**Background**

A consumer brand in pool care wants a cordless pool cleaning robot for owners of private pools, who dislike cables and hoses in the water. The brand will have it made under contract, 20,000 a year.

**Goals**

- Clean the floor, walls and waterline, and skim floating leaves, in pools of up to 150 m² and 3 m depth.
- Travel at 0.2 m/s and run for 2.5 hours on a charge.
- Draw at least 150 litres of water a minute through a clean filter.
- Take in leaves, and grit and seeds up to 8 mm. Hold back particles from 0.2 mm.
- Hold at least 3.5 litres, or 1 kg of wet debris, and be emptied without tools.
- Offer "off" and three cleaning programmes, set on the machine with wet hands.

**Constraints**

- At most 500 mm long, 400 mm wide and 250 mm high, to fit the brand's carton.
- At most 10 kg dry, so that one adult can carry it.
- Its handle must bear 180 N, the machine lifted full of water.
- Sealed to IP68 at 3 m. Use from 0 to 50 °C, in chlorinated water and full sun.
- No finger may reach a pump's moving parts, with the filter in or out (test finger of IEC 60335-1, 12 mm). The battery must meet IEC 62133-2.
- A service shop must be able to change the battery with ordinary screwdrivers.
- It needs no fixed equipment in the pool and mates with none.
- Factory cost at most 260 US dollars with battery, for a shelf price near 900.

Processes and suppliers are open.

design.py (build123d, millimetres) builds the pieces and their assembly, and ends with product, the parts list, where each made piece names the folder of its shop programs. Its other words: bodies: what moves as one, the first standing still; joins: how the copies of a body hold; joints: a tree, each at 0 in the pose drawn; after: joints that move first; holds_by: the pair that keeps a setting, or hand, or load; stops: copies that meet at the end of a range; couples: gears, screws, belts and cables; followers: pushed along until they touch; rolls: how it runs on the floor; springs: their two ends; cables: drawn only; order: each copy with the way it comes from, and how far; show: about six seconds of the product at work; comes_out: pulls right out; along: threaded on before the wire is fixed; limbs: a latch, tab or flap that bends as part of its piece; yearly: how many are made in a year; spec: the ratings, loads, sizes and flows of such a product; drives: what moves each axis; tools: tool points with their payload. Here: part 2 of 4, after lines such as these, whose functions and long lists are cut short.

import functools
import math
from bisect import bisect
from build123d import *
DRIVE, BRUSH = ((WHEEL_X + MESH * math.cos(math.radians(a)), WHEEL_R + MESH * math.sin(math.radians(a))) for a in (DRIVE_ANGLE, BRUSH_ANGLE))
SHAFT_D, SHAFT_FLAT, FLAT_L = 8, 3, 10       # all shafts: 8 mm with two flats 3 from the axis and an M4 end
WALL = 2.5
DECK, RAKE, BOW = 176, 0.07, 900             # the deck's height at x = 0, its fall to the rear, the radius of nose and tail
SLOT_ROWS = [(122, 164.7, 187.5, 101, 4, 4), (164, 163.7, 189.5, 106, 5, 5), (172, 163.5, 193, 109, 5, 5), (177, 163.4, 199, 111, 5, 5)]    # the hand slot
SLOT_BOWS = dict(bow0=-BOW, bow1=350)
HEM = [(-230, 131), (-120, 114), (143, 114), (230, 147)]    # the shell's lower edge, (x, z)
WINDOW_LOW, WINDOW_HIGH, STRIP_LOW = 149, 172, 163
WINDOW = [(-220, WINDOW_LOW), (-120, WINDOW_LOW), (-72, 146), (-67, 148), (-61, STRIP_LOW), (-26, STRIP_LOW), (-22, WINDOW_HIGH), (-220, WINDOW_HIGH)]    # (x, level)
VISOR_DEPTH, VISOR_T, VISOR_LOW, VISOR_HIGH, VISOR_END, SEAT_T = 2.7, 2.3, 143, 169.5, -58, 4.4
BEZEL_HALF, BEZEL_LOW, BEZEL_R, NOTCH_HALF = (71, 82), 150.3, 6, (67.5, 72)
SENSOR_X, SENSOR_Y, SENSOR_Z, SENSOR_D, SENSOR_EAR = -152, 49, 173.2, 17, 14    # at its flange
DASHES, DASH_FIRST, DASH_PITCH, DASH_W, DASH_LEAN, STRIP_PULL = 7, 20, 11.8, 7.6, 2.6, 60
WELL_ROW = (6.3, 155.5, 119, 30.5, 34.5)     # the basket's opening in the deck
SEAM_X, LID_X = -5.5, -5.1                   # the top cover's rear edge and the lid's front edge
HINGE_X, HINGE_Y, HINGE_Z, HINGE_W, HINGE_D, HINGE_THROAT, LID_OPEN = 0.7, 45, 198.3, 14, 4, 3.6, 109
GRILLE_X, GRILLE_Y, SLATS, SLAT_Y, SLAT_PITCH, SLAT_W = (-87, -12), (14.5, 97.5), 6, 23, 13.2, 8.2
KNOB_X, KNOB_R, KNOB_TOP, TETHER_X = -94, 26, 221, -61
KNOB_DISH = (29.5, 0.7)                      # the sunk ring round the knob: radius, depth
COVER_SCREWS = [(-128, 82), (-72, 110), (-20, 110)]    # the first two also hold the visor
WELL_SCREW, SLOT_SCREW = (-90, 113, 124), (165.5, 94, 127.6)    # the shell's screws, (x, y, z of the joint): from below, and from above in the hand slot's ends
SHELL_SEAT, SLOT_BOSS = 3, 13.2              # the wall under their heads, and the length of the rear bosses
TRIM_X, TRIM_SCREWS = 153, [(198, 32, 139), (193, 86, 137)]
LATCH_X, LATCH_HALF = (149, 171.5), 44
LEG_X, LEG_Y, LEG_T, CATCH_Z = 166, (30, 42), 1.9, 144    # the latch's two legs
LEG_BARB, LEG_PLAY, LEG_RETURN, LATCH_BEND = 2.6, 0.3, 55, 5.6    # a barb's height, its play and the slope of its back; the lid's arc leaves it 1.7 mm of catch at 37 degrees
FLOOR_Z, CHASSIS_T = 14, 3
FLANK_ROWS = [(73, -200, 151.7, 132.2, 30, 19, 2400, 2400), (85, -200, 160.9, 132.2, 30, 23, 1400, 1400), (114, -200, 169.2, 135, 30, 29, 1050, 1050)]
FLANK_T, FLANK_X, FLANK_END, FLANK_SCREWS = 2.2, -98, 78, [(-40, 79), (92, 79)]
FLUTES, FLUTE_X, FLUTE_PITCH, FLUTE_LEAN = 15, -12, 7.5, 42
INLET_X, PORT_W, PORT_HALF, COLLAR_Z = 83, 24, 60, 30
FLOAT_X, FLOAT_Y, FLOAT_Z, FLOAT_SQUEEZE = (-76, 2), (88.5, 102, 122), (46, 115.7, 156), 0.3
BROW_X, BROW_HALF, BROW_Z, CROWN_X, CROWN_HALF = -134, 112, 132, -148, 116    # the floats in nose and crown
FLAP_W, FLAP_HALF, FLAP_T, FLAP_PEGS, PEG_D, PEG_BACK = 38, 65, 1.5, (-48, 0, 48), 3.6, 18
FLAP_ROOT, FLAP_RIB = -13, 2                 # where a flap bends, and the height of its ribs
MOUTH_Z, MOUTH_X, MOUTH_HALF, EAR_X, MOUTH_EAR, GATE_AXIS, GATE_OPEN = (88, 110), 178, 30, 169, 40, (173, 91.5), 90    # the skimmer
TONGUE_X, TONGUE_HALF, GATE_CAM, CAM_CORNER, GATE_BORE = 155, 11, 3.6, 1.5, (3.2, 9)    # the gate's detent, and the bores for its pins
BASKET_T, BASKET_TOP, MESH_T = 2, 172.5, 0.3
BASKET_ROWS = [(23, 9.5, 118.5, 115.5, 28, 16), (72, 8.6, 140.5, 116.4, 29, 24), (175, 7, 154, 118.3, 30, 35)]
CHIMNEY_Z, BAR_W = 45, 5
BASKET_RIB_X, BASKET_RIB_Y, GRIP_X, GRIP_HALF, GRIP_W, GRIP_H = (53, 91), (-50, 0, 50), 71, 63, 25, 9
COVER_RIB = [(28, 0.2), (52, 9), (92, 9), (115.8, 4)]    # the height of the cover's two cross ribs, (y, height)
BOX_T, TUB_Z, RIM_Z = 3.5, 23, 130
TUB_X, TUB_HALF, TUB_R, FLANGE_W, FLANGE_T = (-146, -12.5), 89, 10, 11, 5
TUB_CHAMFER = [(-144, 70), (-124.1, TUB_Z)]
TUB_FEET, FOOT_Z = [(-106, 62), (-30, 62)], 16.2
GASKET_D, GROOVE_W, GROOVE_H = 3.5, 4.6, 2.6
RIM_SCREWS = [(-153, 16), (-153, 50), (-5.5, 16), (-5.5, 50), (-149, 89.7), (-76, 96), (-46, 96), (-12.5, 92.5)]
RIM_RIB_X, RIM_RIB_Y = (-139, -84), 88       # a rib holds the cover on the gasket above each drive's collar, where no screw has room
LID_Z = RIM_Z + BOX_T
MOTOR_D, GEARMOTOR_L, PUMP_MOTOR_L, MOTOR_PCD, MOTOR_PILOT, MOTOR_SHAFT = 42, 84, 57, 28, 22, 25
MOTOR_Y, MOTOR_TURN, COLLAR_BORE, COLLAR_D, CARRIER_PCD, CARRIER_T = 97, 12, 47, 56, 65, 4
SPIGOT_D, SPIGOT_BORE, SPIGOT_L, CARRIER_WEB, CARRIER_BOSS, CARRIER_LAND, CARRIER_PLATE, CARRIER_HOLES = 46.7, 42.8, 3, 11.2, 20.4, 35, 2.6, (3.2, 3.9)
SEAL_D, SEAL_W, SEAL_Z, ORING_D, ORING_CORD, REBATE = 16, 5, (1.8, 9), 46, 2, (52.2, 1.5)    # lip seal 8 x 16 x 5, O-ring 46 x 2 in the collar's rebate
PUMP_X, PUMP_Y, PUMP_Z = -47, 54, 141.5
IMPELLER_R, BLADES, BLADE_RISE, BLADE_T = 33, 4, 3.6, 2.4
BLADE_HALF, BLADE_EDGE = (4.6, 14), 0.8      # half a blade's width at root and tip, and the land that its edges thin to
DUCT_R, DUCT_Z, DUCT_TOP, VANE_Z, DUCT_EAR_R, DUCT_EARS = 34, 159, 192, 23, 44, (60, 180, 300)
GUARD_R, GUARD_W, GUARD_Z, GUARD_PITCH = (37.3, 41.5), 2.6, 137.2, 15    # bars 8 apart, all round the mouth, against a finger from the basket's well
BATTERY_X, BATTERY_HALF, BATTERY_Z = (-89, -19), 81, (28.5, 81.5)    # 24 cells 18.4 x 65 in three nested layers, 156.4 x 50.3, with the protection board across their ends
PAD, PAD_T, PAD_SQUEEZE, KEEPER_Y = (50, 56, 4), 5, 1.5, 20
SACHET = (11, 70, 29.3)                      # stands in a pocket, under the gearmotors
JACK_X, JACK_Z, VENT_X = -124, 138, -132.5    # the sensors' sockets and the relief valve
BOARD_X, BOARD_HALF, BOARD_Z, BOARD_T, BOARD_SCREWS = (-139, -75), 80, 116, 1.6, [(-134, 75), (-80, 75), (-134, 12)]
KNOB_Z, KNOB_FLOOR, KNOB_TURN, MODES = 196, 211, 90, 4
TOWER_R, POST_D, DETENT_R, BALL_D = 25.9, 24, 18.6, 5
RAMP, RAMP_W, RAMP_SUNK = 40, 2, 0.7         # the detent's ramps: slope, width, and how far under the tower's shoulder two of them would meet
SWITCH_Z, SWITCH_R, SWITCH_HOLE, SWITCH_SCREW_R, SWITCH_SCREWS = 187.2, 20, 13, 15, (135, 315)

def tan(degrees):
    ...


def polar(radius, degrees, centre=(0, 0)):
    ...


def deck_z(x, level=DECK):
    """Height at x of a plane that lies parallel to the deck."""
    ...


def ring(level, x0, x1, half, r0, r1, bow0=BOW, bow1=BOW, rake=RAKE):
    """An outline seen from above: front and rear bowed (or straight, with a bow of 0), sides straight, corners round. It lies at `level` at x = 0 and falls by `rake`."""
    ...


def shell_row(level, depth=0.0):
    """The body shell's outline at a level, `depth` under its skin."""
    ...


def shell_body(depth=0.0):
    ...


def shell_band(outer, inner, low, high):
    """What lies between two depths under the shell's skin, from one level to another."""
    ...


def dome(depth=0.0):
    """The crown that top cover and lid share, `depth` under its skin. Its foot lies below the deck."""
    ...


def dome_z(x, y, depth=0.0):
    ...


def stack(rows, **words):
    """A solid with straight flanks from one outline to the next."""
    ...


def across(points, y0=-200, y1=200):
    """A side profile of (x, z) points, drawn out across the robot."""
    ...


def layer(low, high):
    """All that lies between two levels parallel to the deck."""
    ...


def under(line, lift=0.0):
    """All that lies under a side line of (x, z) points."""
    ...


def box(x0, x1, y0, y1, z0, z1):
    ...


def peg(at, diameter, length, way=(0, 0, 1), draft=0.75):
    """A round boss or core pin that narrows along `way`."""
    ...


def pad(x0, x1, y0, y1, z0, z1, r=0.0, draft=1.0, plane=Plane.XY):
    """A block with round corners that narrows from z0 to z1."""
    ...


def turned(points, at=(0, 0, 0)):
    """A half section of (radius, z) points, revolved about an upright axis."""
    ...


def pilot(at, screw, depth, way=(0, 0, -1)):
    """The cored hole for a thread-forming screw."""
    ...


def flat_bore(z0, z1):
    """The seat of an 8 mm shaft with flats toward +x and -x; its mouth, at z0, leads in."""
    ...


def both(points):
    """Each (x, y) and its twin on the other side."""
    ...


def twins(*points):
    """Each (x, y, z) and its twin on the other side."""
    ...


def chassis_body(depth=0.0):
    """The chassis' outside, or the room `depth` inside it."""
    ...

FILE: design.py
def make_nose_float():
    """Closed-cell foam between the chassis' nose and the tub, whose rim keeps it down."""
    with BuildPart() as foam:
        add(pad(-106, 106, 72, FLOAT_Z[1], TUB_X[0], -200, 4, 1, Plane.YZ))
        add(pad(-105, 105, 100, 132, TUB_X[0] - FLANGE_W - 0.6, -200, 4, 1, Plane.YZ))
        add(chassis_body(CHASSIS_T - FLOAT_SQUEEZE), mode=Mode.INTERSECT)
    return foam.part


def brow_steps():
    """The room under the brow float: it steps up over the sealed cover's rim, its ribs and the relief valve."""
    rim = TUB_X[0] - FLANGE_W
    return [pad(x, -100, -half, half, BROW_Z - 1, z, 0, 2) for x, half, z in ((rim - 0.5, 150, LID_Z + 3), (TUB_X[0] - 1.5, 150, LID_Z + 7.5), (VENT_X - 13, 13, JACK_Z + 12))]


def make_brow_float():
    """Closed-cell foam in the shell's nose, under and between the sensors; the shell presses it on the nose float."""
    notch = lambda y0, y1, z: pad(-200, -100, y0, y1, 200, z, 0, 1.5)
    with BuildPart() as foam:
        add(pad(-205, BROW_X, -BROW_HALF, BROW_HALF, BROW_Z - FLOAT_SQUEEZE, 190, 4, 1.5))
        add((shell_body(WALL - FLOAT_SQUEEZE) & layer(90, VISOR_LOW - 1)) + (shell_body(VISOR_DEPTH + VISOR_T + 0.6) & layer(90, DECK - WALL + FLOAT_SQUEEZE)), mode=Mode.INTERSECT)
        add([notch(way * (SENSOR_Y - SENSOR_EAR - 5.5), way * (SENSOR_Y + SENSOR_EAR + 5.5), SENSOR_Z - 11) for way in (-1, 1)], mode=Mode.SUBTRACT)
        add([notch(way * SENSOR_Y, way * 150, visor_seat(COVER_SCREWS[0][0]) - SEAT_T) for way in (-1, 1)], mode=Mode.SUBTRACT)
        add(brow_steps(), mode=Mode.SUBTRACT)
    return foam.part


def make_crown_float():
    """Dark closed-cell foam between deck and top cover. It hugs the ducts and the tower, so that the pumps draw no water back through the deck."""
    outline = lambda level, less: (level, CROWN_X + less, SEAM_X - 3 - less, CROWN_HALF - less, 50 - less, 4 - less)
    with BuildPart() as foam:
        add(stack([outline(DECK, 0), outline(DECK + 30, 0.8)], bow1=0) & dome(WALL - FLOAT_SQUEEZE))
        add(pad(GRILLE_X[0] - 5.5, 10, -GRILLE_Y[1] - 5.5, GRILLE_Y[1] + 5.5, 215, DUCT_TOP - 1, 9, 1.5), mode=Mode.SUBTRACT)
        for way in (-1, 1):
            add([peg((PUMP_X, way * PUMP_Y, DECK), 2 * DUCT_R + 3.8, 20, draft=-1), pad(PUMP_X + 28, 10, way * PUMP_Y - 23, way * PUMP_Y + 23, 200, DECK - 5, 0, 1)], mode=Mode.SUBTRACT)
            add([pad(x - 5.5, x + 5.5, way * (y - 5.5), way * (y + (5.5 if y < GRILLE_Y[1] else 20)), 210, DECK - 5, 5, 1) for x, y in COVER_SCREWS], mode=Mode.SUBTRACT)
        add(turned([(0, DECK), (TOWER_R + 0.1, DECK), (TOWER_R + 0.4, KNOB_Z - 2), (KNOB_R + 3, KNOB_Z - 1), (KNOB_R + 3.5, 215), (0, 215)], (KNOB_X, 0, 0)), mode=Mode.SUBTRACT)
    return foam.part


def hand_slot(more=0.0):
    return stack([(level + bool(more) * (level > DECK), x0 - more, x1 + more * (1.25 if level > 165 else 1), half + more, r0 + more, r1 + more) for level, x0, x1, half, r0, r1 in SLOT_ROWS], **SLOT_BOWS)


def shell_room(depth=WALL):
    return (shell_body(depth) & layer(90, DECK - depth)) - hand_slot(depth)


def leg_back(x):
    """Height at x of the slope on which the latch's barbs and the shell's ledges meet."""
    return CATCH_Z - (LEG_X - x) / tan(LEG_RETURN)


def ledges():
    """The two ledges in the hand slot that the latch snaps under."""
    tip, wall = LEG_X - LEG_PLAY, LEG_X - 4.2
    outline = [(wall, leg_back(wall) + 0.15), (tip, leg_back(tip) + 0.15), (tip - 0.05, CATCH_Z + 0.8), (wall, CATCH_Z + 9)]
    return [across(outline, way * (LEG_Y[0] - 1), way * (LEG_Y[1] + 1)) for way in (-1, 1)]


def under_catch():
    """The rooms under those ledges."""
    tip, wall = LEG_X - LEG_PLAY, LEG_X - LEG_BARB - 0.7
    outline = lambda way, z, x0, x1, more: Wire.make_polygon([(x, way * y, z or leg_back(x) + 0.15) for x, y in ((x0, LEG_Y[0] - more), (x1, LEG_Y[0] - more), (x1, LEG_Y[1] + more), (x0, LEG_Y[1] + more))])
    return [Solid.make_loft([outline(way, 110, wall - 0.35, tip + 2.5, 3.5), outline(way, None, wall, tip + 0.1, 1.2)], ruled=True) for way in (-1, 1)]


def hinge_room():
    """The lid's bearings. A lid that is forced past its stop with about 7 N springs out through their throats, and is pushed in again."""
    return peg((HINGE_X, -60, HINGE_Z), HINGE_D + 0.4, 120, (0, 1, 0), 0) + box(HINGE_X, HINGE_X + 6, -60, 60, HINGE_Z - HINGE_THROAT / 2, HINGE_Z + HINGE_THROAT / 2)


def visor_seat(x):
    """Height of the faces on which the visor's eyes lie."""
    return round(deck_z(x, VISOR_HIGH + 0.4), 1)


def make_shell():
    """The white body with the visor's window, the deck and the handle."""
    with BuildPart() as shell:
        add(shell_body() - hand_slot() - shell_room() - under(HEM))
        add(across([(x, deck_z(x, level)) for x, level in WINDOW]), mode=Mode.SUBTRACT)
        add(stack([(level, *WELL_ROW) for level in (DECK - WALL - 0.5, DECK + 1)], bow0=0, bow1=0), mode=Mode.SUBTRACT)
        add(ledges())
        add(under_catch(), mode=Mode.SUBTRACT)
        with Locations((PUMP_X, -PUMP_Y, DECK), (PUMP_X, PUMP_Y, DECK)):
            Cylinder(DUCT_R + 2.7, 20, mode=Mode.SUBTRACT)
        with Locations((KNOB_X, 0, DECK + 5)):
            Cylinder(TOWER_R + 0.7, 20, mode=Mode.SUBTRACT)
        for x, y in both(COVER_SCREWS):    # spacers under the deck, pads on it
            top = deck_z(x) + 0.6
            add([peg((x, y, top - 1.5), 8.5, top - 1.5 - visor_seat(x) + SEAT_T * (x > VISOR_END), (0, 0, -1)), peg((x, y, top - 1.6), 8.5, 1.6)])
            add(peg((x, y, top - 14), 3.9, 15, draft=0), mode=Mode.SUBTRACT)
        for x, y, z in twins(SLOT_SCREW):    # a floor in each end of the hand slot, with a seat for the screw
            add((under(HEM, SHELL_SEAT) - under(HEM)) & hand_slot(1) & box(x - 20, x + 20, y * (1 - 8 / abs(y)), 2 * y, 100, 150))
            add(peg((x, y, z - 10), 14.6, 10 + SHELL_SEAT) - under(HEM))
            add([peg((x, y, z - 10), 10.2, 10), peg((x, y, z), 4.6, SHELL_SEAT, draft=0)], mode=Mode.SUBTRACT)
        for x, y, z in twins(WELL_SCREW, *TRIM_SCREWS):
            top, screw = deck_z(x, DECK - 1), 4.2 if x == WELL_SCREW[0] else 3.5
            if top - z > 30:    # a long post is cored from above, under the top cover
                add(peg((x, y, top), 11.5, top - z, (0, 0, -1)))
                add(peg((x, y, top + 3), 7.2, top - z - 14, (0, 0, -1)), mode=Mode.SUBTRACT)
            else:
                add(peg((x, y, top), 2 * screw + 0.6, top - z, (0, 0, -1)) - hand_slot(1))
            add(pilot((x, y, z), screw, 18 if top - z > 30 else top - z - 1.2, (0, 0, 1)), mode=Mode.SUBTRACT)
        for y in (HINGE_Y - 5, HINGE_Y + 5, -HINGE_Y - 5, 5 - HINGE_Y):    # the lower halves of the lid's bearings
            add(pad(HINGE_X - 4.1, HINGE_X + 4.1, y - 1.5, y + 1.5, DECK - 1, HINGE_Z, draft=0.6))
        add([pad(HINGE_X - 1, HINGE_X + 1.2, y - 5, y + 5, DECK - 1, HINGE_Z - 5, draft=0.6) for y in (-HINGE_Y, HINGE_Y)])
        add(hinge_room(), mode=Mode.SUBTRACT)
    return shell.part


def flank_body(depth=0.0):
    return stack([(z - bool(depth) * (z < 80) + bool(depth) * (z > 110), x0, x1 - depth * 1.15 - bool(depth) * (0.6 if z < 80 else -0.3 if z > 110 else 0), half - depth + 0.1 * bool(depth) * (z > 110), r0, r1 - depth, *bows)
                  for z, x0, x1, half, r0, r1, *bows in FLANK_ROWS], rake=0)


def flank_outline():
    """The left panel's outline, seen from the side; it narrows outward."""
    low, top = FLANK_ROWS[0][0] + 0.1, FLANK_ROWS[2][0] - 0.1
    points = lambda less: [(FLANK_X + less, top - less), (FLANK_X + less, 102), (-58, low + less), (200, low + less), (200, top - less)]
    return Solid.make_loft([Wire.make_polygon([(x, -y, z) for x, z in points(less)]) for y, less in ((FLANK_END, 0), (FLANK_END + 60, 0.65))], ruled=True)


@functools.cache
def make_flank():
    """The left fluted panel under the shell's crease."""
    _, knee, top = (row[0] for row in FLANK_ROWS)
    side, run = FLANK_ROWS[0][3], (top - knee - 5) / tan(FLUTE_LEAN)
    with BuildPart() as flank:
        add((flank_body() - flank_body(FLANK_T)) & flank_outline())
        flutes = [across([(x, knee + 2), (x + 3.4, knee + 2), (x + 3.4 + run, top - 3), (x + run, top - 3)], -150, -120) for x in (FLUTE_X + i * FLUTE_PITCH for i in range(FLUTES))]
        add([flute - flank_body(0.6) for flute in flutes], mode=Mode.SUBTRACT)
        add([peg((x, -side - 1, z), 3.3, 4, (0, 1, 0), 0) for x, z in FLANK_SCREWS], mode=Mode.SUBTRACT)
    return flank.part


def make_flank_right():
    with BuildPart() as flank:
        add(make_flank())
        mirror(about=Plane.XZ, mode=Mode.REPLACE)
    return flank.part


def make_handle_trim():
    """Closes the handle and the shell's rear corners from below."""
    with BuildPart() as trim:
        add(stack([(level, *shell_row(130, depth)[1:]) for level, depth in ((110, 0.9), (165, 0.1))]) & (under(HEM, -0.1) - under(HEM, -0.1 - 3)) & box(TRIM_X, 250, -150, 150, 0, 200))
        add(stack([(z, -100, 168.3, 128.2, 10, 25) for z in (100, 150)], bow1=1000, rake=0), mode=Mode.SUBTRACT)    # round the chassis' rim
        add(stack([(level, 150, *SLOT_ROWS[0][2:]) for level in (120, 160)], **SLOT_BOWS), mode=Mode.SUBTRACT)
        for x, y, z in twins(*TRIM_SCREWS):
            add(peg((x, y, z - 14), 11.9, 14) - under(HEM, -1.5))
            add([peg((x, y, z - 14), 7.6, 14 - WALL), peg((x, y, z - 4), 3.9, 5, draft=0)], mode=Mode.SUBTRACT)
    return trim.part


def trapezoid(halves, low, high, r=0):
    """A prism along the deck's fall whose half width grows from halves[0] at level `low` to halves[1] at `high`; its lower corners may be round."""
    points = [(-220, side * half, deck_z(-220, level)) for side, half, level in ((-1, halves[0], low), (1, halves[0], low), (1, halves[1], high), (-1, halves[1], high))]
    face = Face(Wire.make_polygon(points))
    return Solid.extrude(face.fillet_2d(r, face.vertices().group_by(Axis.Z)[0]) if r else face, (90, 0, -90 * RAKE))


def behind_visor():
    return across([(VISOR_END + 2, 100), (250, 100), (250, 200), (VISOR_END - 4.5, 200)])


def make_visor():
    """Lies behind the shell's window; the bezel covers its notch."""
    with BuildPart() as visor:
        add(shell_band(VISOR_DEPTH, VISOR_DEPTH + VISOR_T, VISOR_LOW, VISOR_HIGH))
        add([behind_visor(), box(-200, shell_row(VISOR_LOW, VISOR_DEPTH)[1] + 1.2, -99, 99, 140, 170)], mode=Mode.SUBTRACT)    # the ends, and a land for the gate
        add(trapezoid(NOTCH_HALF, BEZEL_LOW + 0.9, VISOR_HIGH + 1), mode=Mode.SUBTRACT)
        (x0, y0), (x1, y1) = COVER_SCREWS[:2]
        for way in (-1, 1):
            tabs = [pad(-175, x0 + 6, way * (y0 - 7), way * (y0 + 7), 170, 185, 5), pad(x1 - 6.5, x1 + 6.5, way * (y1 - 6), way * 150, 165, 180, 5)]
            add([tab & layer(VISOR_HIGH - WALL, VISOR_HIGH) & shell_body(VISOR_DEPTH + 1) for tab in tabs])
        add([peg((x, y, visor_seat(x)), 8.5, SEAT_T, (0, 0, -1)) for x, y in both(COVER_SCREWS[:2])])
        add([peg((x, y, 160), 3.9, 30, draft=0) for x, y in both(COVER_SCREWS[:2])], mode=Mode.SUBTRACT)
    return visor.part


def make_bezel():
    """The black pane with the two sensors' tubes."""
    low, high = BEZEL_LOW, WINDOW_HIGH - 0.3
    with BuildPart() as bezel:
        add((shell_body(1) & trapezoid(BEZEL_HALF, low, high, BEZEL_R)) - shell_body(VISOR_DEPTH - 0.05))
        inside = shell_body(1.8)
        for way in (-1, 1):
            add([peg((-180, y, SENSOR_Z), d + 2 * (SENSOR_X + 180) * tan(1), SENSOR_X + 180, (1, 0, 0), 1) & inside
                 for y, d in ((way * SENSOR_Y, SENSOR_D + 2.7), (way * (SENSOR_Y - SENSOR_EAR), 6), (way * (SENSOR_Y + SENSOR_EAR), 6))])
            add([pad(way * (SENSOR_Y - SENSOR_EAR), way * (SENSOR_Y + SENSOR_EAR), SENSOR_Z - 1.4, SENSOR_Z + 1.4, -180, SENSOR_X - 0.5, 0, 0.6, Plane.YZ) & inside])
            add(peg((-180, way * SENSOR_Y, SENSOR_Z), SENSOR_D + 0.1 + 2 * (SENSOR_X + 180) * tan(0.9), 30, (1, 0, 0), 0.9), mode=Mode.SUBTRACT)
            add([pilot((SENSOR_X, way * SENSOR_Y + ear, SENSOR_Z), 2.9, 10, (-1, 0, 0)) for ear in (-SENSOR_EAR, SENSOR_EAR)], mode=Mode.SUBTRACT)
    return bezel.part


def strip_tooth(start, end, low, high, lean=DASH_LEAN, draft=2):
    """A slanted block through the left front corner, between two lengths along the skin; it narrows outward along the strip's pull."""
    _, nose, _, half, r, _ = shell_row(167.5)
    centre = (nose + BOW - math.sqrt((BOW - r) ** 2 - (half - r) ** 2), r - half)

    def corner(s):
        x, y = polar(r, 180 + min(math.degrees(s / r), 90), centre)
        x += max(s - r * math.pi / 2, 0)
        return Vector(x, y, deck_z(x, low))

    first, last, way, up = corner(start), corner(end), Vector(*polar(1, 180 + STRIP_PULL)), Vector(0, 0, 1)
    along = (last - first).normalized()
    rise = up * (high - low) + along * lean
    corners = ((first, along + up), (last, up - along), (last + rise, -along - up), (first + rise, along - up))
    return Solid.make_loft([Wire.make_polygon([point + way * out + inward * out * tan(draft) for point, inward in corners]) for out in (-9, 6)], ruled=True)


@functools.cache
def make_light_strip():
    """The left light guide: seven dashes and a bar on a spine that the shell's rim hides; the lamp sits behind the bar."""
    low, high, bar = STRIP_LOW + 0.55, WINDOW_HIGH - 0.8, DASH_FIRST + DASHES * DASH_PITCH
    foot, top = VISOR_HIGH + 0.15, DECK - WALL - 0.2
    bevel = lambda level, step: Solid.make_loft([ring(*shell_row(level - step, 2)), ring(*shell_row(level + 3 * step, 5))], ruled=True)
    with BuildPart() as strip:
        behind = shell_band(WALL + 0.05, VISOR_DEPTH + 1.7, low - 5, top)
        add((behind & layer(foot, top) & box(-200, -40, -150, -87.5, 150, 200)) - bevel(foot, 0.15) - bevel(top, -0.15))
        add(behind & strip_tooth(bar + 33, bar + 68, low - 3.5, top - 0.7, 0, -3))
        face = shell_band(0.5, VISOR_DEPTH - 0.07, low - 1, high + 1)
        add([face & strip_tooth(s, s + DASH_W, low, high) for s in (DASH_FIRST + i * DASH_PITCH for i in range(DASHES))])
        add(face & strip_tooth(bar, bar + 60, low, high, 3.4, 3))
    return strip.part


def make_light_strip_right():
    with BuildPart() as strip:
        add(make_light_strip())
        mirror(about=Plane.XZ, mode=Mode.REPLACE)
    return strip.part


@functools.cache
def crown():
    return (dome() - dome(WALL)) & layer(DECK + 0.05, 230)


def grille_field(way, more=0.0):
    return pad(GRILLE_X[0] - more, GRILLE_X[1] + more, way * (GRILLE_Y[0] - more), way * (GRILLE_Y[1] + more), 215, 180, max(7 + more, 1), 0.75) - peg((KNOB_X, 0, 180), 2 * (KNOB_R + 4.5 - more), 36)


def make_top_cover():
    with BuildPart() as cover:
        add(crown() & box(-200, SEAM_X, -150, 150, 100, 250))
        core = dome(WALL / 2)
        add(across([(SEAM_X - 2.4, 210), (SEAM_X - 1.95, 170), (SEAM_X - 0.45, 170), (SEAM_X, 210)]) & core & layer(DECK + 0.05, 230))    # parts the outlets from the basket's room
        for x, y in both(COVER_SCREWS):
            foot = deck_z(x) + 0.6
            add(peg((x, y, foot + 25), 8, 25, (0, 0, -1)) & core)
            add(pilot((x, y, foot), 3.5, min(dome_z(x, y) - foot - 3.5, 14), (0, 0, 1)), mode=Mode.SUBTRACT)
        add([box(SEAM_X - 1, HINGE_X + 4, y - HINGE_W / 2 + 0.4, y + HINGE_W / 2 - 0.4, HINGE_Z, 210) & dome() for y in (-HINGE_Y, HINGE_Y)])    # the upper halves of the lid's bearings; they lie in view as two tabs
        add(hinge_room(), mode=Mode.SUBTRACT)
        add([grille_field(way) & layer(DECK + 14, 230) for way in (-1, 1)], mode=Mode.SUBTRACT)
        add(peg((KNOB_X, 0, 212), 2 * KNOB_R + 2.2, 20, (0, 0, -1), 1), mode=Mode.SUBTRACT)
        add(peg((KNOB_X, 0, 212), 2 * KNOB_DISH[0], 20, (0, 0, -1), 1) - dome(KNOB_DISH[1]), mode=Mode.SUBTRACT)
        add(peg((TETHER_X, 0, 195), PEG_D + 0.2, 15, draft=0), mode=Mode.SUBTRACT)
    return cover.part


def slat(y):
    """A round-backed bar that follows the crown."""
    start = GRILLE_X[0] + 1 if abs(y) > KNOB_R + 9 else KNOB_X + math.sqrt((KNOB_R + 5.5) ** 2 - min(abs(y) - SLAT_W / 2, KNOB_R + 3) ** 2) + 1
    end, half, sections = GRILLE_X[1] - 1, SLAT_W / 2, []
    for i in range(6):
        x = start + (end - start) * i / 5
        top, fall = dome_z(x, y) + 0.3, (dome_z(x, y + half) - dome_z(x, y - half)) / SLAT_W
        at = lambda u, down: Vector(x, y + u, top + fall * u - down)
        sections.append(Wire([Edge.make_three_point_arc(at(-half + 0.1, 1.9), at(0, 0), at(half - 0.1, 1.9)), Edge.make_line(at(half - 0.1, 1.9), at(half, 4)),
                              Edge.make_line(at(half, 4), at(-half, 4)), Edge.make_line(at(-half, 4), at(-half + 0.1, 1.9))]))
    return Solid.make_loft(sections)


def make_grille():
    """Both outlet fields on one frame, which lies against the top cover from below."""
    with BuildPart() as grille:
        outline = pad(GRILLE_X[0] - 4, GRILLE_X[1] + 3.5, -GRILLE_Y[1] - 4, GRILLE_Y[1] + 4, 180, 215, 9, 0.75)
        add(((dome(WALL + 0.05) - dome(WALL + 2.05)) & outline) - [grille_field(way, -3) for way in (-1, 1)] - peg((KNOB_X, 0, 180), 2 * KNOB_R + 4, 36) - peg((TETHER_X, 0, 180), 8, 36))
        add([slat(way * (SLAT_Y + i * SLAT_PITCH)) for i in range(SLATS) for way in (-1, 1)])
    return grille.part


def latch_outline(more=0.0):
    return pad(LATCH_X[0] - more, LATCH_X[1] + more, -LATCH_HALF - more, LATCH_HALF + more, 162, 178, 7 + more, 1)


def lid_room():
    """What may swing with the lid: its front edge is round about the hinge, so that the seam stays narrow."""
    r = HINGE_X - LID_X
    return across([(LID_X, HINGE_Z), (LID_X, DECK + 1.6), (HINGE_X + 1, DECK - 0.5), (200, 150), (200, 215), (HINGE_X, 215), (HINGE_X, HINGE_Z)]) + peg((HINGE_X, -150, HINGE_Z), 2 * r, 300, (0, 1, 0), 0)


def make_lid():
    with BuildPart() as lid:
        add(crown())
        for y in (-HINGE_Y, HINGE_Y):    # a hinge bar between two cheeks, across a notch that takes the top cover's tab
            add([pad(HINGE_X - 3.5, HINGE_X + 9.5, y + way * (HINGE_W / 2 - 1), y + way * (HINGE_W / 2 + 2.4), HINGE_Z + 2.2, HINGE_Z - 3, draft=0.6) for way in (-1, 1)])
            add([pad(LID_X - 2, HINGE_X + 8, y - HINGE_W / 2, y + HINGE_W / 2, HINGE_Z, z, draft=-0.6) for z in (190, 210)], mode=Mode.SUBTRACT)
            add(peg((HINGE_X, y - HINGE_W / 2 - 1, HINGE_Z), HINGE_D, HINGE_W + 2, (0, 1, 0), 0))
        add(lid_room(), mode=Mode.INTERSECT)
        add(latch_outline(0.3) - dome(0.7), mode=Mode.SUBTRACT)
    return lid.part


def make_latch():
    """Lies in a recess of the lid and stands out over the hand slot. A finger lifts it there with about 18 N, and its two legs ride off their ledges.
    They stand apart, so that the slot's middle is free for the hand."""
    (front, rear), root, tip = LATCH_X, deck_z(LEG_X, DECK + 1), LEG_X - LEG_BARB
    with BuildPart() as latch:
        back = across([(x, deck_z(x, level)) for x, level in ((front - 1, 183.6), (front + 2, 184.4), (157, 182), (rear - 4, 179.8), (rear - 1, 179.2), (rear + 1, 178), (rear + 1, DECK + 0.7), (LEG_X + 0.7, DECK + 0.4), (front - 1, DECK + 0.4))])
        add((latch_outline() & back) - dome(0.65))
        leg = [(LEG_X, root), (LEG_X, CATCH_Z), (tip, leg_back(tip)), (tip + 0.02, leg_back(tip) - 0.6), (LEG_X + 0.3, CATCH_Z - 10), (LEG_X + LEG_T - 0.45, CATCH_Z - 10), (LEG_X + LEG_T, root)]
        add([Solid.make_loft([Wire.make_polygon([(x, way * (y + wider * (z - CATCH_Z)), z) for x, z in leg]) for y, wider in zip(LEG_Y, (-0.012, 0.012))], ruled=True) for way in (-1, 1)])
    return latch.part


def make_flap():
    """A non-return flap; its three barbed pegs point to -z, along the edge that it swings about. Ribs keep it from being sucked into its port."""
    with BuildPart() as flap:
        with BuildSketch():
            with Locations((FLAP_W / 2 - 4.5 - PEG_BACK, 0)):
                RectangleRounded(FLAP_W, 2 * FLAP_HALF, 4)
        extrude(amount=FLAP_T)
        with GridLocations(0, 12, 1, 11):
            add(pad(FLAP_ROOT, FLAP_W - 5 - PEG_BACK, -0.9, 0.9, FLAP_T, FLAP_T + FLAP_RIB, draft=3))
        r, neck = PEG_D / 2, -CHASSIS_T - 0.05
        add([turned([(0, 0), (r, 0), (r, neck), (r + 0.7, neck), (r + 0.7, neck - 0.4), (r - 0.6, neck - 1.7), (0, neck - 1.7)], (-PEG_BACK, y, 0)) for y in FLAP_PEGS])
    return flap.part


def basket_rear(z):
    (z0, _, x0, *_), (z1, _, x1, *_) = BASKET_ROWS[1:]
    return x0 + (x1 - x0) * (z - z0) / (z1 - z0)


def tongue_slits():
    """They free a springy tongue in the sill of the skimmer's mouth."""
    return [pad(way * TONGUE_HALF, way * (TONGUE_HALF + 1.4), MOUTH_Z[0] - 4, MOUTH_Z[0] + 1, MOUTH_X + 1, TONGUE_X, 0, 0.6, Plane.YZ) for way in (-1, 1)]


def make_skimmer_mouth():
    """A duct through the rear wall to the basket's upper port. To skim, the robot backs up a wall and stays at the waterline, tail up: the mouth then faces up,
    a weir just under the surface, and the pumps lie 200 mm below it. The mouth is so narrow that two thirds of the flow still pass under the floor."""
    low, high = MOUTH_Z
    with BuildPart() as mouth:
        add(pad(-MOUTH_HALF - 3, MOUTH_HALF + 3, low - 2.6, high + 2.6, MOUTH_X, 140, 2.5, 0.6, Plane.YZ))
        add(pad(-MOUTH_EAR - 5.5, MOUTH_EAR + 5.5, (low + high) / 2 - 5.5, (low + high) / 2 + 5.5, EAR_X, EAR_X + WALL, 5, 0, Plane.YZ))
        add(pad(-MOUTH_HALF - 0.4, MOUTH_HALF + 0.4, low - 0.2, high + 0.2, MOUTH_X + 1, 139, 0, 0.6, Plane.YZ), mode=Mode.SUBTRACT)
        add([across([(130, 80), (basket_rear(80) + 0.4, 80), (basket_rear(120) + 0.4, 120), (130, 120)]), *tongue_slits()], mode=Mode.SUBTRACT)
        add(across([(GATE_AXIS[0] - 1.3, high - 1.7), (GATE_AXIS[0] - 1.3, high + 0.5), (140, high + 0.5), (140, high - 2.05)], -MOUTH_HALF - 0.5, MOUTH_HALF + 0.5) & box(basket_rear(high) + 0.4, 200, -99, 99, 0, 200))    # the gate shuts on this step
        add([peg((EAR_X - 1, y, (low + high) / 2), 3.9, 5, (1, 0, 0), 0) for y in (-MOUTH_EAR, MOUTH_EAR)], mode=Mode.SUBTRACT)
        add(peg((GATE_AXIS[0], -MOUTH_HALF - 6, GATE_AXIS[1]), 2.91, 2 * MOUTH_HALF + 12, (0, 1, 0), 0), mode=Mode.SUBTRACT)
    return mouth.part


def make_skimmer_gate():
    """Set by hand; it swings out and down until its rib lies on the sill. Three square cams bend the sill's tongue on the way,
    which holds it shut or open with about 50 N mm. Its origin is on its axis."""
    top, sill, half = MOUTH_Z[1] - GATE_AXIS[1] - 0.4, GATE_AXIS[1] - MOUTH_Z[0] + 0.15, MOUTH_HALF - 0.1
    with BuildPart() as gate:
        add(across([(-1.25, 0), (0.95, 0), (0.95, 3.2), (sill, 3.3), (sill, 4.7), (0.95, 4.8), (0.95, top - 3.6), (4.5, top - 3.4), (4.5, top - 1.9), (0.95, top - 1.7), (0.95, top), (-1.25, top)], -half, half))
        add([peg((0, way * half, 0), 6.6, 11, (0, -way, 0), 0) for way in (-1, 1)])
        add(peg((0, -half, 0), 3.6, 2 * half, (0, 1, 0), 0))
        with BuildSketch(*(Plane.XZ.offset(y) for y in (3 - TONGUE_HALF, 0, TONGUE_HALF - 3))) as cam:
            Polygon((-1.7, 0), (0, -GATE_CAM), (GATE_CAM, -GATE_CAM), (GATE_CAM, 0), (0, 1.7), align=None)
            fillet(cam.vertices().group_by(Axis.X)[-1].sort_by(Axis.Y)[0], CAM_CORNER)
        extrude(amount=1.3, both=True)
        add([peg((0, way * half, 0), *GATE_BORE, (0, -way, 0), 0) for way in (-1, 1)], mode=Mode.SUBTRACT)
    return gate.part


# ---------------------------------------------------------------- basket


def basket_body(depth=0.0):
    rows = [(z + depth * (k == 0) + bool(depth) * (k == 2), x0 + depth, x1 - depth * (0.65 if k == 0 else 1.03), half - depth, r0 - depth, r1 - depth) for k, (z, x0, x1, half, r0, r1) in enumerate(BASKET_ROWS)]
    return stack(rows, bow0=0, bow1=0, rake=0)


def basket_wall(which):
    """The inner face of one of the basket's flat walls as a plane: x level, y up the wall, z into the basket."""
    (z0, f0, b0, h0, *_), (z1, f1, b1, h1, *_), (z2, f2, b2, h2, *_) = BASKET_ROWS
    t = BASKET_T
    low, high, run = {"front": ((f1 + t, 0, z1), (f2 + t, 0, z2 + 1), (0, 1, 0)), "left": ((0, t - h1, z1), (0, t - h2, z2 + 1), (-1, 0, 0)), "right": ((0, h1 - t, z1), (0, h2 - t, z2 + 1), (1, 0, 0)),
                      "slope": ((b0 - 0.65 * t, 0, z0 + t), (b1 - 1.03 * t, 0, z1), (0, -1, 0)), "rear": ((b1 - 1.03 * t, 0, z1), (b2 - 1.03 * t, 0, z2 + 1), (0, -1, 0))}[which]
    return Plane(low, x_dir=run, z_dir=Vector(run).cross(Vector(high) - Vector(low)))


# the mesh panels, each (x0, x1, y0, y1, columns, rows) on its wall
PANELS = {"front": (-85, 85, -41, 90, 4, 3), "left": (-104, -40, -41, 58, 2, 3), "right": (40, 104, -41, 58, 2, 3), "slope": (-88, 88, 6, 47, 4, 1)}


def panel_size(which):
    x0, x1, y0, y1, _, _ = PANELS[which]
    return x1 - x0, y1 - y0


def panel_place(which):
    x0, x1, y0, y1, _, _ = PANELS[which]
    return basket_wall(which).location * Location(((x0 + x1) / 2, (y0 + y1) / 2, -MESH_T))


def mesh(width, height):
    with BuildPart() as cloth:
        with BuildSketch():
            RectangleRounded(width, height, 3)
        extrude(amount=MESH_T)
    return cloth.part


def make_front_mesh():
    return mesh(*panel_size("front"))


def make_side_mesh():
    return mesh(*panel_size("left"))


def make_rear_mesh():
    return mesh(*panel_size("slope"))


def make_weep_mesh():
    """Glued on the chassis' floor, over a weep hole."""
    return mesh(12, 12)


TOP_MESH = (22, 138, 98)    # from and to along x, half width


GRIP_HOLE = (GRIP_W - 4, 2 * GRIP_HALF - 4, GRIP_W / 2 - 2.5)    # the hollow of the grip: its sides and corner radius


def make_top_mesh():
    with BuildPart() as cloth:
        with BuildSketch():
            with Locations((sum(TOP_MESH[:2]) / 2, 0)):
                RectangleRounded(TOP_MESH[1] - TOP_MESH[0], 2 * TOP_MESH[2], 3)
            with Locations((GRIP_X, 0)):
                RectangleRounded(*GRIP_HOLE, mode=Mode.SUBTRACT)
        extrude(amount=MESH_T)
    return cloth.part


def chimney(more=0.0):
    """The hollow in the basket's floor that goes over the chassis' collar."""
    return pad(INLET_X - 25.4 - more, INLET_X + 17.4 + more, -67.4 - more, 67.4 + more, BASKET_ROWS[0][0] - 0.1, CHIMNEY_Z - CHASSIS_T + 1.5 * more, 5.4 + more, 1)


SKIM_PORT = basket_wall("rear").location * Location((0, sum(MOUTH_Z) / 2 - BASKET_ROWS[1][0], 1), -90)    # the seat of the flap behind the skimmer
CLIP_X, CLIP_Z, CLIP_WINDOW = sum(BASKET_RIB_X) / 2, 153, (24, 18)    # the cover's catches, and the windows that their pads fill
CLIP_T, CLIP_BARB, CLIP_LAP, CLIP_GAP = 1.45, 2.3, 3.5, 0.1


def skim_holes():
    """The basket's upper port, and the holes for its flap's pegs."""
    return [pad(1 - MOUTH_HALF, MOUTH_HALF - 1, MOUTH_Z[0], MOUTH_Z[1] - 1, 150, 136, 3, 0, Plane.YZ), *(SKIM_PORT * peg((-PEG_BACK, y, 1), PEG_D + 0.2, 6, (0, 0, -1), 0) for y in FLAP_PEGS)]


def make_basket():
    with BuildPart() as basket:
        add(basket_body() & layer(0, BASKET_TOP))
        add(basket_body(BASKET_T) - chimney(BASKET_T) - SKIM_PORT * pad(-PEG_BACK - 6, 32, -66, 66, -1.5, 0, 4, 0), mode=Mode.SUBTRACT)
        add(chimney(), mode=Mode.SUBTRACT)
        add(pad(INLET_X - 26.5, INLET_X + 18.5, -68.5, 68.5, BASKET_ROWS[0][0] - 0.1, BASKET_ROWS[0][0] + 1.6, 6.5, 35), mode=Mode.SUBTRACT)    # leads the collar in
        add(pad(INLET_X - PORT_W / 2, INLET_X + PORT_W / 2, -PORT_HALF, PORT_HALF, CHIMNEY_Z - 4, CHIMNEY_Z + 1, 6, 0), mode=Mode.SUBTRACT)
        add([peg((INLET_X - PEG_BACK, y, CHIMNEY_Z - 4), PEG_D + 0.2, 5, draft=0) for y in FLAP_PEGS], mode=Mode.SUBTRACT)
        add(skim_holes(), mode=Mode.SUBTRACT)
        for which, (x0, x1, y0, y1, columns, rows) in PANELS.items():
            wall, wide, high = basket_wall(which), (x1 - x0 - BAR_W) / columns, (y1 - y0 - BAR_W) / rows
            add([pad(x0 + BAR_W + i * wide, x0 + (i + 1) * wide, y0 + BAR_W + k * high, y0 + (k + 1) * high, 0.5, -3, 2, -28 if which == "slope" else -3, wall)
                 for i in range(columns) for k in range(rows)], mode=Mode.SUBTRACT)
            add(panel_place(which) * pad(-(x1 - x0) / 2, (x1 - x0) / 2, -(y1 - y0) / 2, (y1 - y0) / 2, 0, 1, 3, 0), mode=Mode.SUBTRACT)
        add([box(CLIP_X - CLIP_WINDOW[0] / 2, CLIP_X + CLIP_WINDOW[0] / 2, way * 110, way * 125, CLIP_Z - CLIP_WINDOW[1], CLIP_Z) for way in (-1, 1)], mode=Mode.SUBTRACT)
    return basket.part


BASKET_DECK = Plane((0, 0, BASKET_TOP), x_dir=(1, 0, -RAKE), z_dir=(RAKE, 0, 1))


def grip(less, z0):
    return pad(GRIP_X - GRIP_W / 2 + less, GRIP_X + GRIP_W / 2 - less, less - GRIP_HALF, GRIP_HALF - less, z0, WALL + GRIP_H - less, GRIP_W / 2 - less - 0.5, 9, BASKET_DECK)


def clip_face(z):
    """Half the width over the cover's catches, which lie close against the basket's side walls."""
    (z0, _, _, h0, *_), (z1, _, _, h1, *_) = BASKET_ROWS[1:]
    return h0 + (h1 - h0) * (z - z0) / (z1 + 1 - z0) - BASKET_T - CLIP_GAP


def lengthwise(outline, x, half, way):
    """A section of (y, z) points, drawn out to each side of x; it narrows downward."""
    return Solid.make_loft([Wire.make_polygon([(x + end * (half + 0.012 * (z - CLIP_Z)), way * y, z) for y, z in outline]) for end in (-1, 1)], ruled=True)

def make_basket_cover():
    """A ribbed frame with the grip; tall ribs lead the basket's weight from the grip to two catches.
    Each catch laps a window of the basket from inside, so that no dirt gets by, and a fingertip on its pad frees it with about 10 N."""
    (x0, x1, half), top, wall, (wide, high) = TOP_MESH, BASKET_TOP + WALL, clip_face(CLIP_Z), CLIP_WINDOW
    outline = lambda level, less: (level, 7.1 + less, 153 - less, 118.1 - less, 30 - less, 34.5 - less)
    with BuildPart() as cover:
        add(stack([outline(BASKET_TOP, 0), outline(top, 0.1)], bow0=0, bow1=0))
        add(stack([outline(BASKET_TOP - 4, 3.2), outline(BASKET_TOP + 1, 2.9)], bow0=0, bow1=0) - stack([outline(BASKET_TOP - 5, 4.5), outline(BASKET_TOP + 2, 4.8)], bow0=0, bow1=0))
        ys, (front, rear), gap = (BAR_W / 2 - half, *BASKET_RIB_Y, half - BAR_W / 2), BASKET_RIB_X, 1.6
        windows = [(a, b, c + gap, d - gap) for a, b in ((x0 + 4, front - gap), (rear + gap, x1 - 4)) for c, d in zip(ys, ys[1:])]
        windows += [(front + gap, rear - gap, way * (GRIP_HALF + 4), way * (ys[-1] - gap)) for way in (-1, 1)]
        add([pad(*window, 0, 3.5, 3, -6, BASKET_DECK) for window in windows], mode=Mode.SUBTRACT)
        add(grip(0, WALL - 0.1))
        for way in (-1, 1):
            crest = [(y, WALL + z) for y, z in ((COVER_RIB[0][0], -0.1), *COVER_RIB, (COVER_RIB[-1][0] + 0.2, -0.1))]
            add([Solid.make_loft([BASKET_DECK * Wire.make_polygon([(x + side * (1.25 - 0.02 * z) - RAKE * (z - WALL), way * y, z) for y, z in crest]) for side in (-1, 1)], ruled=True) for x in BASKET_RIB_X])
            end, rise = COVER_RIB[-1]
            add(pad(front - 1.1, rear + 1.1, way * (end - 2.5), way * (end + 0.2), WALL - 0.1, WALL + rise, 0, 5, BASKET_DECK))
        add([grip(2, 0), pad(x0, x1, -half, half, 0, MESH_T, 3, 0, BASKET_DECK)], mode=Mode.SUBTRACT)
        for way in (-1, 1):
            root, foot, sill = deck_z(CLIP_X, top - 1.2), CLIP_Z - high - CLIP_LAP, CLIP_Z - high + 0.4
            add(box(CLIP_X - wide / 2 - CLIP_LAP - 1.5, CLIP_X + wide / 2 + CLIP_LAP + 1.5, way * 110, way * 125, 150, 180) & layer(150, BASKET_TOP), mode=Mode.SUBTRACT)
            add(lengthwise([(wall, root), (wall, CLIP_Z), (clip_face(foot), foot), (wall - CLIP_T + 0.32, foot), (wall - CLIP_T, root)], CLIP_X, wide / 2 + CLIP_LAP, way))
            add(lengthwise([(wall - 0.5, CLIP_Z - 0.1), (wall + CLIP_BARB, CLIP_Z - 0.1), (wall + CLIP_BARB - 0.05, CLIP_Z - 2), (wall + 1, CLIP_Z - 5), (wall + 0.8, sill + 2.5), (wall - 0.5, sill)], CLIP_X, wide / 2 - 0.4, way))
    return cover.part


# ---------------------------------------------------------------- sealed unit


def tub_outline(more, z0, z1, draft=0.0):
    """The tub's rim, `more` outside its wall."""
    return pad(TUB_X[0] - more, TUB_X[1] + more, -TUB_HALF - more, TUB_HALF + more, z0, z1, TUB_R + more, draft)


def tub_body(depth=0.0):
    (x0, z0), (x1, z1) = TUB_CHAMFER
    slant, shift = (x1 - x0) / (z1 - z0), depth * math.hypot(1, (x1 - x0) / (z1 - z0))
    return tub_outline(-depth, RIM_Z + bool(depth), TUB_Z + depth, 0.75) - across([(x1 + shift + slant * (z - z1), z) for z in (0, 100)] + [(-200, 100), (-200, 0)])


def carrier_screws(radius=CARRIER_PCD / 2):
    return [polar(radius, 45 + 90 * i) for i in range(4)]


def motor_places():
    """The four motors' faces; z points along the shaft, out of the sealed unit."""
    return [side_place(way, DRIVE, MOTOR_Y, MOTOR_TURN) for way in (-1, 1)] + [Location((PUMP_X, way * PUMP_Y, PUMP_Z)) for way in (-1, 1)]


def collar(height):
    """The seat of a seal carrier, with four bosses. z = 0 is its face."""
    bosses = [peg((x, y, -height), 8.2, height) for x, y in carrier_screws()]
    webs = [Location((0, 0), 45 + 90 * i) * pad(COLLAR_D / 2 - 1, CARRIER_PCD / 2 - 2, -1.9, 1.9, -height, -0.5) for i in range(4)]
    return peg((0, 0, -height), COLLAR_D, height).fuse(*bosses, *webs)


def collar_holes():
    """The bore for motor and spigot, with the O-ring's rebate at its mouth, and the screws' holes."""
    rebate, deep, bore = REBATE[0] / 2, REBATE[1], COLLAR_BORE / 2
    return [turned([(0, 1), (rebate + 0.05, 1), (rebate - 0.05, -deep), (bore + 0.2, -deep), (bore, -deep - 0.2), (bore - 0.2, -18), (0, -18)]), *(pilot((x, y, 0), 3.5, 9.8) for x, y in carrier_screws())]


def gasket_room(half_width, z0, z1):
    middle = -BOX_T + 1.9 + GROOVE_W / 2
    return tub_outline(middle + half_width, z0, z1) - tub_outline(middle - half_width, z0 - 1, z1 + 1)


def make_tub():
    with BuildPart() as tub:
        add(tub_body())
        add(tub_outline(FLANGE_W, RIM_Z, RIM_Z - FLANGE_T + 0.6, 1))
        add([peg((x, y, RIM_Z - 1), 7.6, 13, (0, 0, -1)) for x, y in both(RIM_SCREWS)])
        add([place * collar(MOTOR_Y - TUB_HALF + 7) for place in motor_places()[:2]])
        add([peg((x, y, TUB_Z), 9, TUB_Z - FOOT_Z, (0, 0, -1), 3) for x, y in both(TUB_FEET)])
        add(tub_body(BOX_T), mode=Mode.SUBTRACT)
        floor, (front, rear) = TUB_Z + BOX_T, BATTERY_X
        add([pad(front, TUB_X[1] - 3, y - 1, y + 1, floor, BATTERY_Z[0]) for y in (-45, -15, 15, 45)])    # the battery's bed
        add([peg((x, y, floor), 7, BATTERY_Z[0] - floor) for x, y in both(TUB_FEET)])
        add(pad(front - 2.9, front - 0.3, -70, 70, floor, floor + 22))
        pocket = lambda more, z0, z1: pad(DRIVE[0] - SACHET[0] / 2 - more, DRIVE[0] + SACHET[0] / 2 + more, -SACHET[1] / 2 - more, SACHET[1] / 2 + more, z0, z1, draft=0.6)
        add(pocket(2.4, floor, floor + 18) - pocket(0.3, floor + 18, floor))
        add([pad(x - 1.2, x + 1.2, way * (BATTERY_HALF + 0.3), way * (TUB_HALF - 3), floor, floor + 22) for x in (-70, -38) for way in (-1, 1)])
        add([pad(rear + 0.2, TUB_X[1] - 2.5, y - 1.2, y + 1.2, floor, floor + 22) for y in (-45, 45)])
        add(gasket_room(GROOVE_W / 2, RIM_Z - GROOVE_H, RIM_Z + 1), mode=Mode.SUBTRACT)
        add([place * hole for place in motor_places()[:2] for hole in collar_holes()], mode=Mode.SUBTRACT)
        add([pilot((x, y, RIM_Z), 3.5, 12) for x, y in both(RIM_SCREWS)], mode=Mode.SUBTRACT)
        add([pilot((x, y, FOOT_Z), 3.5, 9.3, (0, 0, 1)) for x, y in both(TUB_FEET)], mode=Mode.SUBTRACT)
    return tub.part


def make_gasket():
    """An endless round cord, drawn free: the cover squeezes it by a quarter."""
    with BuildPart() as gasket:
        path = tub_outline(-BOX_T + 1.9 + GROOVE_W / 2, 0, 1).faces().sort_by(Axis.Z)[0].outer_wire()
        with BuildSketch(Plane(path @ 0, z_dir=path % 0)):
            Circle(GASKET_D / 2)
        sweep(path=path)
    return gasket.part


def duct_screws():
    return [polar(DUCT_EAR_R, angle, (PUMP_X, way * PUMP_Y)) for angle in DUCT_EARS for way in (-1, 1)]


def switch_screws():
    return [polar(SWITCH_SCREW_R, angle, (KNOB_X, 0)) for angle in SWITCH_SCREWS]


BALL_ANGLE, MAGNET_ANGLE, MAGNET_BLOCK, STOP_D = 0, 180, 4.5, 5
POST_TOP, SHOULDER_Z, KNOB_STEP = KNOB_FLOOR + 0.4, KNOB_Z - 0.2, KNOB_TURN / (MODES - 1)
CREST = DETENT_R * math.sin(math.radians(KNOB_STEP / 2)) * tan(RAMP) - RAMP_SUNK
PORTS = [(JACK_X, -SENSOR_Y), (JACK_X, SENSOR_Y), (VENT_X, 0)]    # tapped M12 x 1.5


def detent_ramps():
    """A narrow ring of ramps that meet in crests, so that the knob rests nowhere between its settings. z = 0 is the tower's shoulder."""
    inner, outer, high = DETENT_R - RAMP_W / 2, DETENT_R + RAMP_W / 2, CREST + 1
    half = (high + RAMP_SUNK) / tan(RAMP)
    with BuildPart() as ramps:
        with BuildSketch(Plane.XZ):
            Polygon((inner - 0.1, 0), (outer + 0.1, 0), (outer, high), (inner, high), align=None)
        revolve(axis=Axis.Z, revolution_arc=KNOB_TURN + 2 * KNOB_STEP)
        with PolarLocations(0, MODES + 2, 0, KNOB_TURN + 2 * KNOB_STEP, endpoint=True):
            add(Solid.extrude(Face(Wire.make_polygon([(inner - 3, 0, -RAMP_SUNK), (inner - 3, half, high), (inner - 3, -half, high)])), (RAMP_W + 4, 0, 0)), mode=Mode.SUBTRACT)
    return ramps.part


def make_sealed_cover():
    """Carries the pump motors, the main board, the ducts, and the tower for knob and charging socket."""
    knob, shoulder, stop = (KNOB_X, 0, 0), SHOULDER_Z, math.degrees(math.asin((MAGNET_BLOCK + STOP_D / 2 + 0.07) / DETENT_R))
    with BuildPart() as cover:
        add(tub_outline(FLANGE_W, RIM_Z, LID_Z, 1))
        add(tub_outline(FLANGE_W - 0.1, LID_Z - 0.1, LID_Z + 3, 1) - tub_outline(FLANGE_W - 2, LID_Z + 4, LID_Z - 1, 1) - [peg((x, y, LID_Z), 9, 5, draft=0) for x, y in both(RIM_SCREWS)])
        add(tub_outline(-BOX_T - 0.35, RIM_Z, RIM_Z - 2.5, 8) - tub_outline(-BOX_T - 2.4, RIM_Z + 1, RIM_Z - 3))    # the spigot in the tub
        add([place * collar(PUMP_Z - LID_Z + 1) for place in motor_places()[2:]])
        add([peg((x, y, LID_Z), 8, DUCT_Z - LID_Z, draft=0.6) for x, y in duct_screws()])
        add([peg((x, y, LID_Z), 19, JACK_Z - LID_Z) for x, y in PORTS])
        add([pad(-146, -100, y - 1.1, y + 1.1, LID_Z, LID_Z + 7) for y in (-74, -28, 28, 74)] + [pad(-70, -12, -1.1, 1.1, LID_Z, LID_Z + 7)])
        add([pad(*RIM_RIB_X, y - 1.1, y + 1.1, LID_Z, LID_Z + 7) for y in (-RIM_RIB_Y, RIM_RIB_Y)])
        add(turned([(0, LID_Z), (TOWER_R + 0.9, LID_Z), (TOWER_R, shoulder), (POST_D / 2, shoulder), (POST_D / 2 - 0.18, POST_TOP - 0.6), (POST_D / 2 - 0.7, POST_TOP), (0, POST_TOP)], knob))
        add(turned([(0, RIM_Z - 1), (TOWER_R - 2.1, RIM_Z - 1), (TOWER_R - 3, shoulder - 3), (8.4, shoulder - 3), (8.3, POST_TOP - 9), (8, POST_TOP - 9), (8, POST_TOP), (0, POST_TOP)], knob), mode=Mode.SUBTRACT)
        add([peg((*polar(DETENT_R, angle, knob), shoulder), STOP_D, 4, draft=0) for angle in (MAGNET_ANGLE - stop, MAGNET_ANGLE + KNOB_TURN + stop)])
        add(Location((KNOB_X, 0, shoulder), BALL_ANGLE - KNOB_STEP) * detent_ramps())
        add([peg((x, y, shoulder - 3), 6.2, shoulder - 3 - SWITCH_Z - BOARD_T, (0, 0, -1)) for x, y in switch_screws()])
        add([pilot((x, y, SWITCH_Z + BOARD_T), 2.2, 5.5, (0, 0, 1)) for x, y in switch_screws()], mode=Mode.SUBTRACT)
        add([peg((x, y, RIM_Z), 6.6, RIM_Z - BOARD_Z - BOARD_T, (0, 0, -1)) for x, y in both(BOARD_SCREWS)])
        add([pilot((x, y, BOARD_Z + BOARD_T), 2.9, 11, (0, 0, 1)) for x, y in both(BOARD_SCREWS)], mode=Mode.SUBTRACT)
        add([pad(-66, -24, y - 1.5, y + 1.5, RIM_Z, BATTERY_Z[1] + PAD_T - PAD_SQUEEZE, draft=0.6) for y in (-KEEPER_Y, KEEPER_Y)])    # hold the battery down
        add([place * hole for place in motor_places()[2:] for hole in collar_holes()], mode=Mode.SUBTRACT)
        add([pilot((x, y, DUCT_Z), 3.5, DUCT_Z - LID_Z) for x, y in duct_screws()], mode=Mode.SUBTRACT)
        add([peg((x, y, RIM_Z), 3.9, BOX_T, draft=0) for x, y in both(RIM_SCREWS)], mode=Mode.SUBTRACT)
        add([peg((x, y, RIM_Z), 12, JACK_Z - RIM_Z, draft=0) for x, y in PORTS], mode=Mode.SUBTRACT)
    return cover.part


def carrier_bore():
    """The turned half section from the motor's face to the outer seal's mouth, (radius, z)."""
    pilot_r, seat, web, top = MOTOR_PILOT / 2 + 0.025, SEAL_D / 2, SEAL_Z[0] + SEAL_W, SEAL_Z[1] + SEAL_W
    return [(pilot_r + 0.3, 0), (pilot_r, 0.3), (pilot_r, 1.6), (seat + 0.4, 1.6), (seat, 2.2), (seat, web), (CARRIER_WEB / 2, web), (CARRIER_WEB / 2, SEAL_Z[1]), (seat, SEAL_Z[1]), (seat, top - 0.6), (seat + 0.4, top)]


def carrier_blank():
    """The carrier without its bore and holes."""
    with BuildPart() as blank:
        with BuildSketch():
            Circle(COLLAR_D / 2 + 0.5)
            with PolarLocations(CARRIER_PCD / 2 - 3, 4, 45):
                SlotOverall(14, 8.4)
        extrude(amount=CARRIER_PLATE)
        with PolarLocations(CARRIER_PCD / 2, 4, 45):
            Cylinder(3.7, CARRIER_T, align=(Align.CENTER, Align.CENTER, Align.MIN))
        with BuildSketch(Plane.XZ):
            boss, top = CARRIER_BOSS / 2, SEAL_Z[1] + SEAL_W
            Polygon((0, 0), (SPIGOT_BORE / 2, 0), (SPIGOT_BORE / 2, -SPIGOT_L), (SPIGOT_D / 2 - 0.5, -SPIGOT_L), (SPIGOT_D / 2, 0.5 - SPIGOT_L), (SPIGOT_D / 2, 1), (CARRIER_LAND / 2, 1),
                    (CARRIER_LAND / 2, CARRIER_T), (boss, CARRIER_T), (boss, top), (0, top), align=None)
        revolve(axis=Axis.Z)
    return blank.part


def make_seal_carrier():
    """Screwed to a motor's face; it holds a lip seal from each side, with grease between, and closes the collar on an O-ring. Every face that seals or locates is turned.
    Being metal, it leads the motor's heat into the water. z = 0 is the motor's face."""
    with BuildPart() as carrier:
        add(carrier_blank())
        add(turned([(0, 0), *carrier_bore(), (0, carrier_bore()[-1][1])]), mode=Mode.SUBTRACT)
        for d, circle, start in zip(CARRIER_HOLES, (MOTOR_PCD, CARRIER_PCD), (0, 45)):
            with PolarLocations(circle / 2, 4, start):
                Hole(d / 2)
    return carrier.part


def blade(low, high, more=0.0, bulge=0.0):
    """One twisted blade, or the room between `low` and `high` above its underside. With `bulge` both faces draw in by so much toward the edges."""
    def section(x, half):
        at = lambda side, z: (x, side * (half + more), side * BLADE_RISE / 2 * (1 + more / half) + z)
        corners = [at(-1, low + bulge), at(1, low + bulge), at(1, high - bulge), at(-1, high - bulge)]
        if not bulge:
            return Wire.make_polygon(corners)
        a, b, c, d = corners
        return Wire([Edge.make_bezier(a, at(0, low - bulge), b), Edge.make_line(b, c), Edge.make_bezier(c, at(0, high + bulge), d), Edge.make_line(d, a)])

    return Solid.make_loft([section(5.5, BLADE_HALF[0]), section(IMPELLER_R + 1 + more, BLADE_HALF[1])], ruled=True)


def make_impeller():
    """z = 0 is the end of the motor's shaft."""
    with BuildPart() as impeller:
        with BuildSketch(Plane.XZ):
            Polygon((0, 0.4 - FLAT_L), (7.2, 0.4 - FLAT_L), (7.6, -BLADE_RISE / 2), (7.3, 8), (4.7, 8), (4.6, WALL), (2.2, WALL), (2.2, 0), (0, 0), align=None)
        revolve(axis=Axis.Z)
        with PolarLocations(0, BLADES):
            add(blade(0, BLADE_T, bulge=(BLADE_T - BLADE_EDGE) / 2) & peg((0, 0, -10), 2 * IMPELLER_R, 20, draft=0))
            add(blade(-BLADE_RISE, BLADE_T / 2) & peg((0, 0, -BLADE_RISE / 2), 15.3, 12, draft=-1.5))    # draft under the blade's root
        add(flat_bore(-FLAT_L, 0), mode=Mode.SUBTRACT)
    return impeller.part


def make_duct():
    """The impeller's tube, with a bell mouth, a finger guard below it and three guide vanes. z = 0 is under its ears."""
    top, vanes = DUCT_TOP - DUCT_Z, VANE_Z
    with BuildPart() as duct:
        with BuildSketch(Plane.XZ):
            Polygon((DUCT_R + 2, 0), (GUARD_R[1] + 0.1, 0), (GUARD_R[1], WALL), (DUCT_R + 3.6, WALL), (DUCT_R + 2.4, 4), (DUCT_R + 2, top), (DUCT_R + 0.1, top), (DUCT_R - 0.05, vanes), (DUCT_R + 0.2, 3), align=None)
        revolve(axis=Axis.Z)
        with BuildSketch():
            for angle in DUCT_EARS:
                with Locations(Location(polar(DUCT_EAR_R - 1.7, angle), angle)):
                    SlotOverall(12.4, 9)
                with Locations(polar(DUCT_EAR_R, angle)):
                    Circle(1.95, mode=Mode.SUBTRACT)
        extrude(amount=WALL)
        add([Rot(0, 0, angle) * pad(*GUARD_R, -GUARD_W / 2, GUARD_W / 2, 0, GUARD_Z - DUCT_Z, 1, 0.6) for angle in range(0, 360, GUARD_PITCH) if angle not in DUCT_EARS])
        with PolarLocations(0, 3):
            add(pad(6, DUCT_R + 1, -1, 1, vanes, top - 2))
        add(turned([(5, vanes), (7.2, vanes), (7, top - 2), (5.2, top - 2)]))
    return duct.part
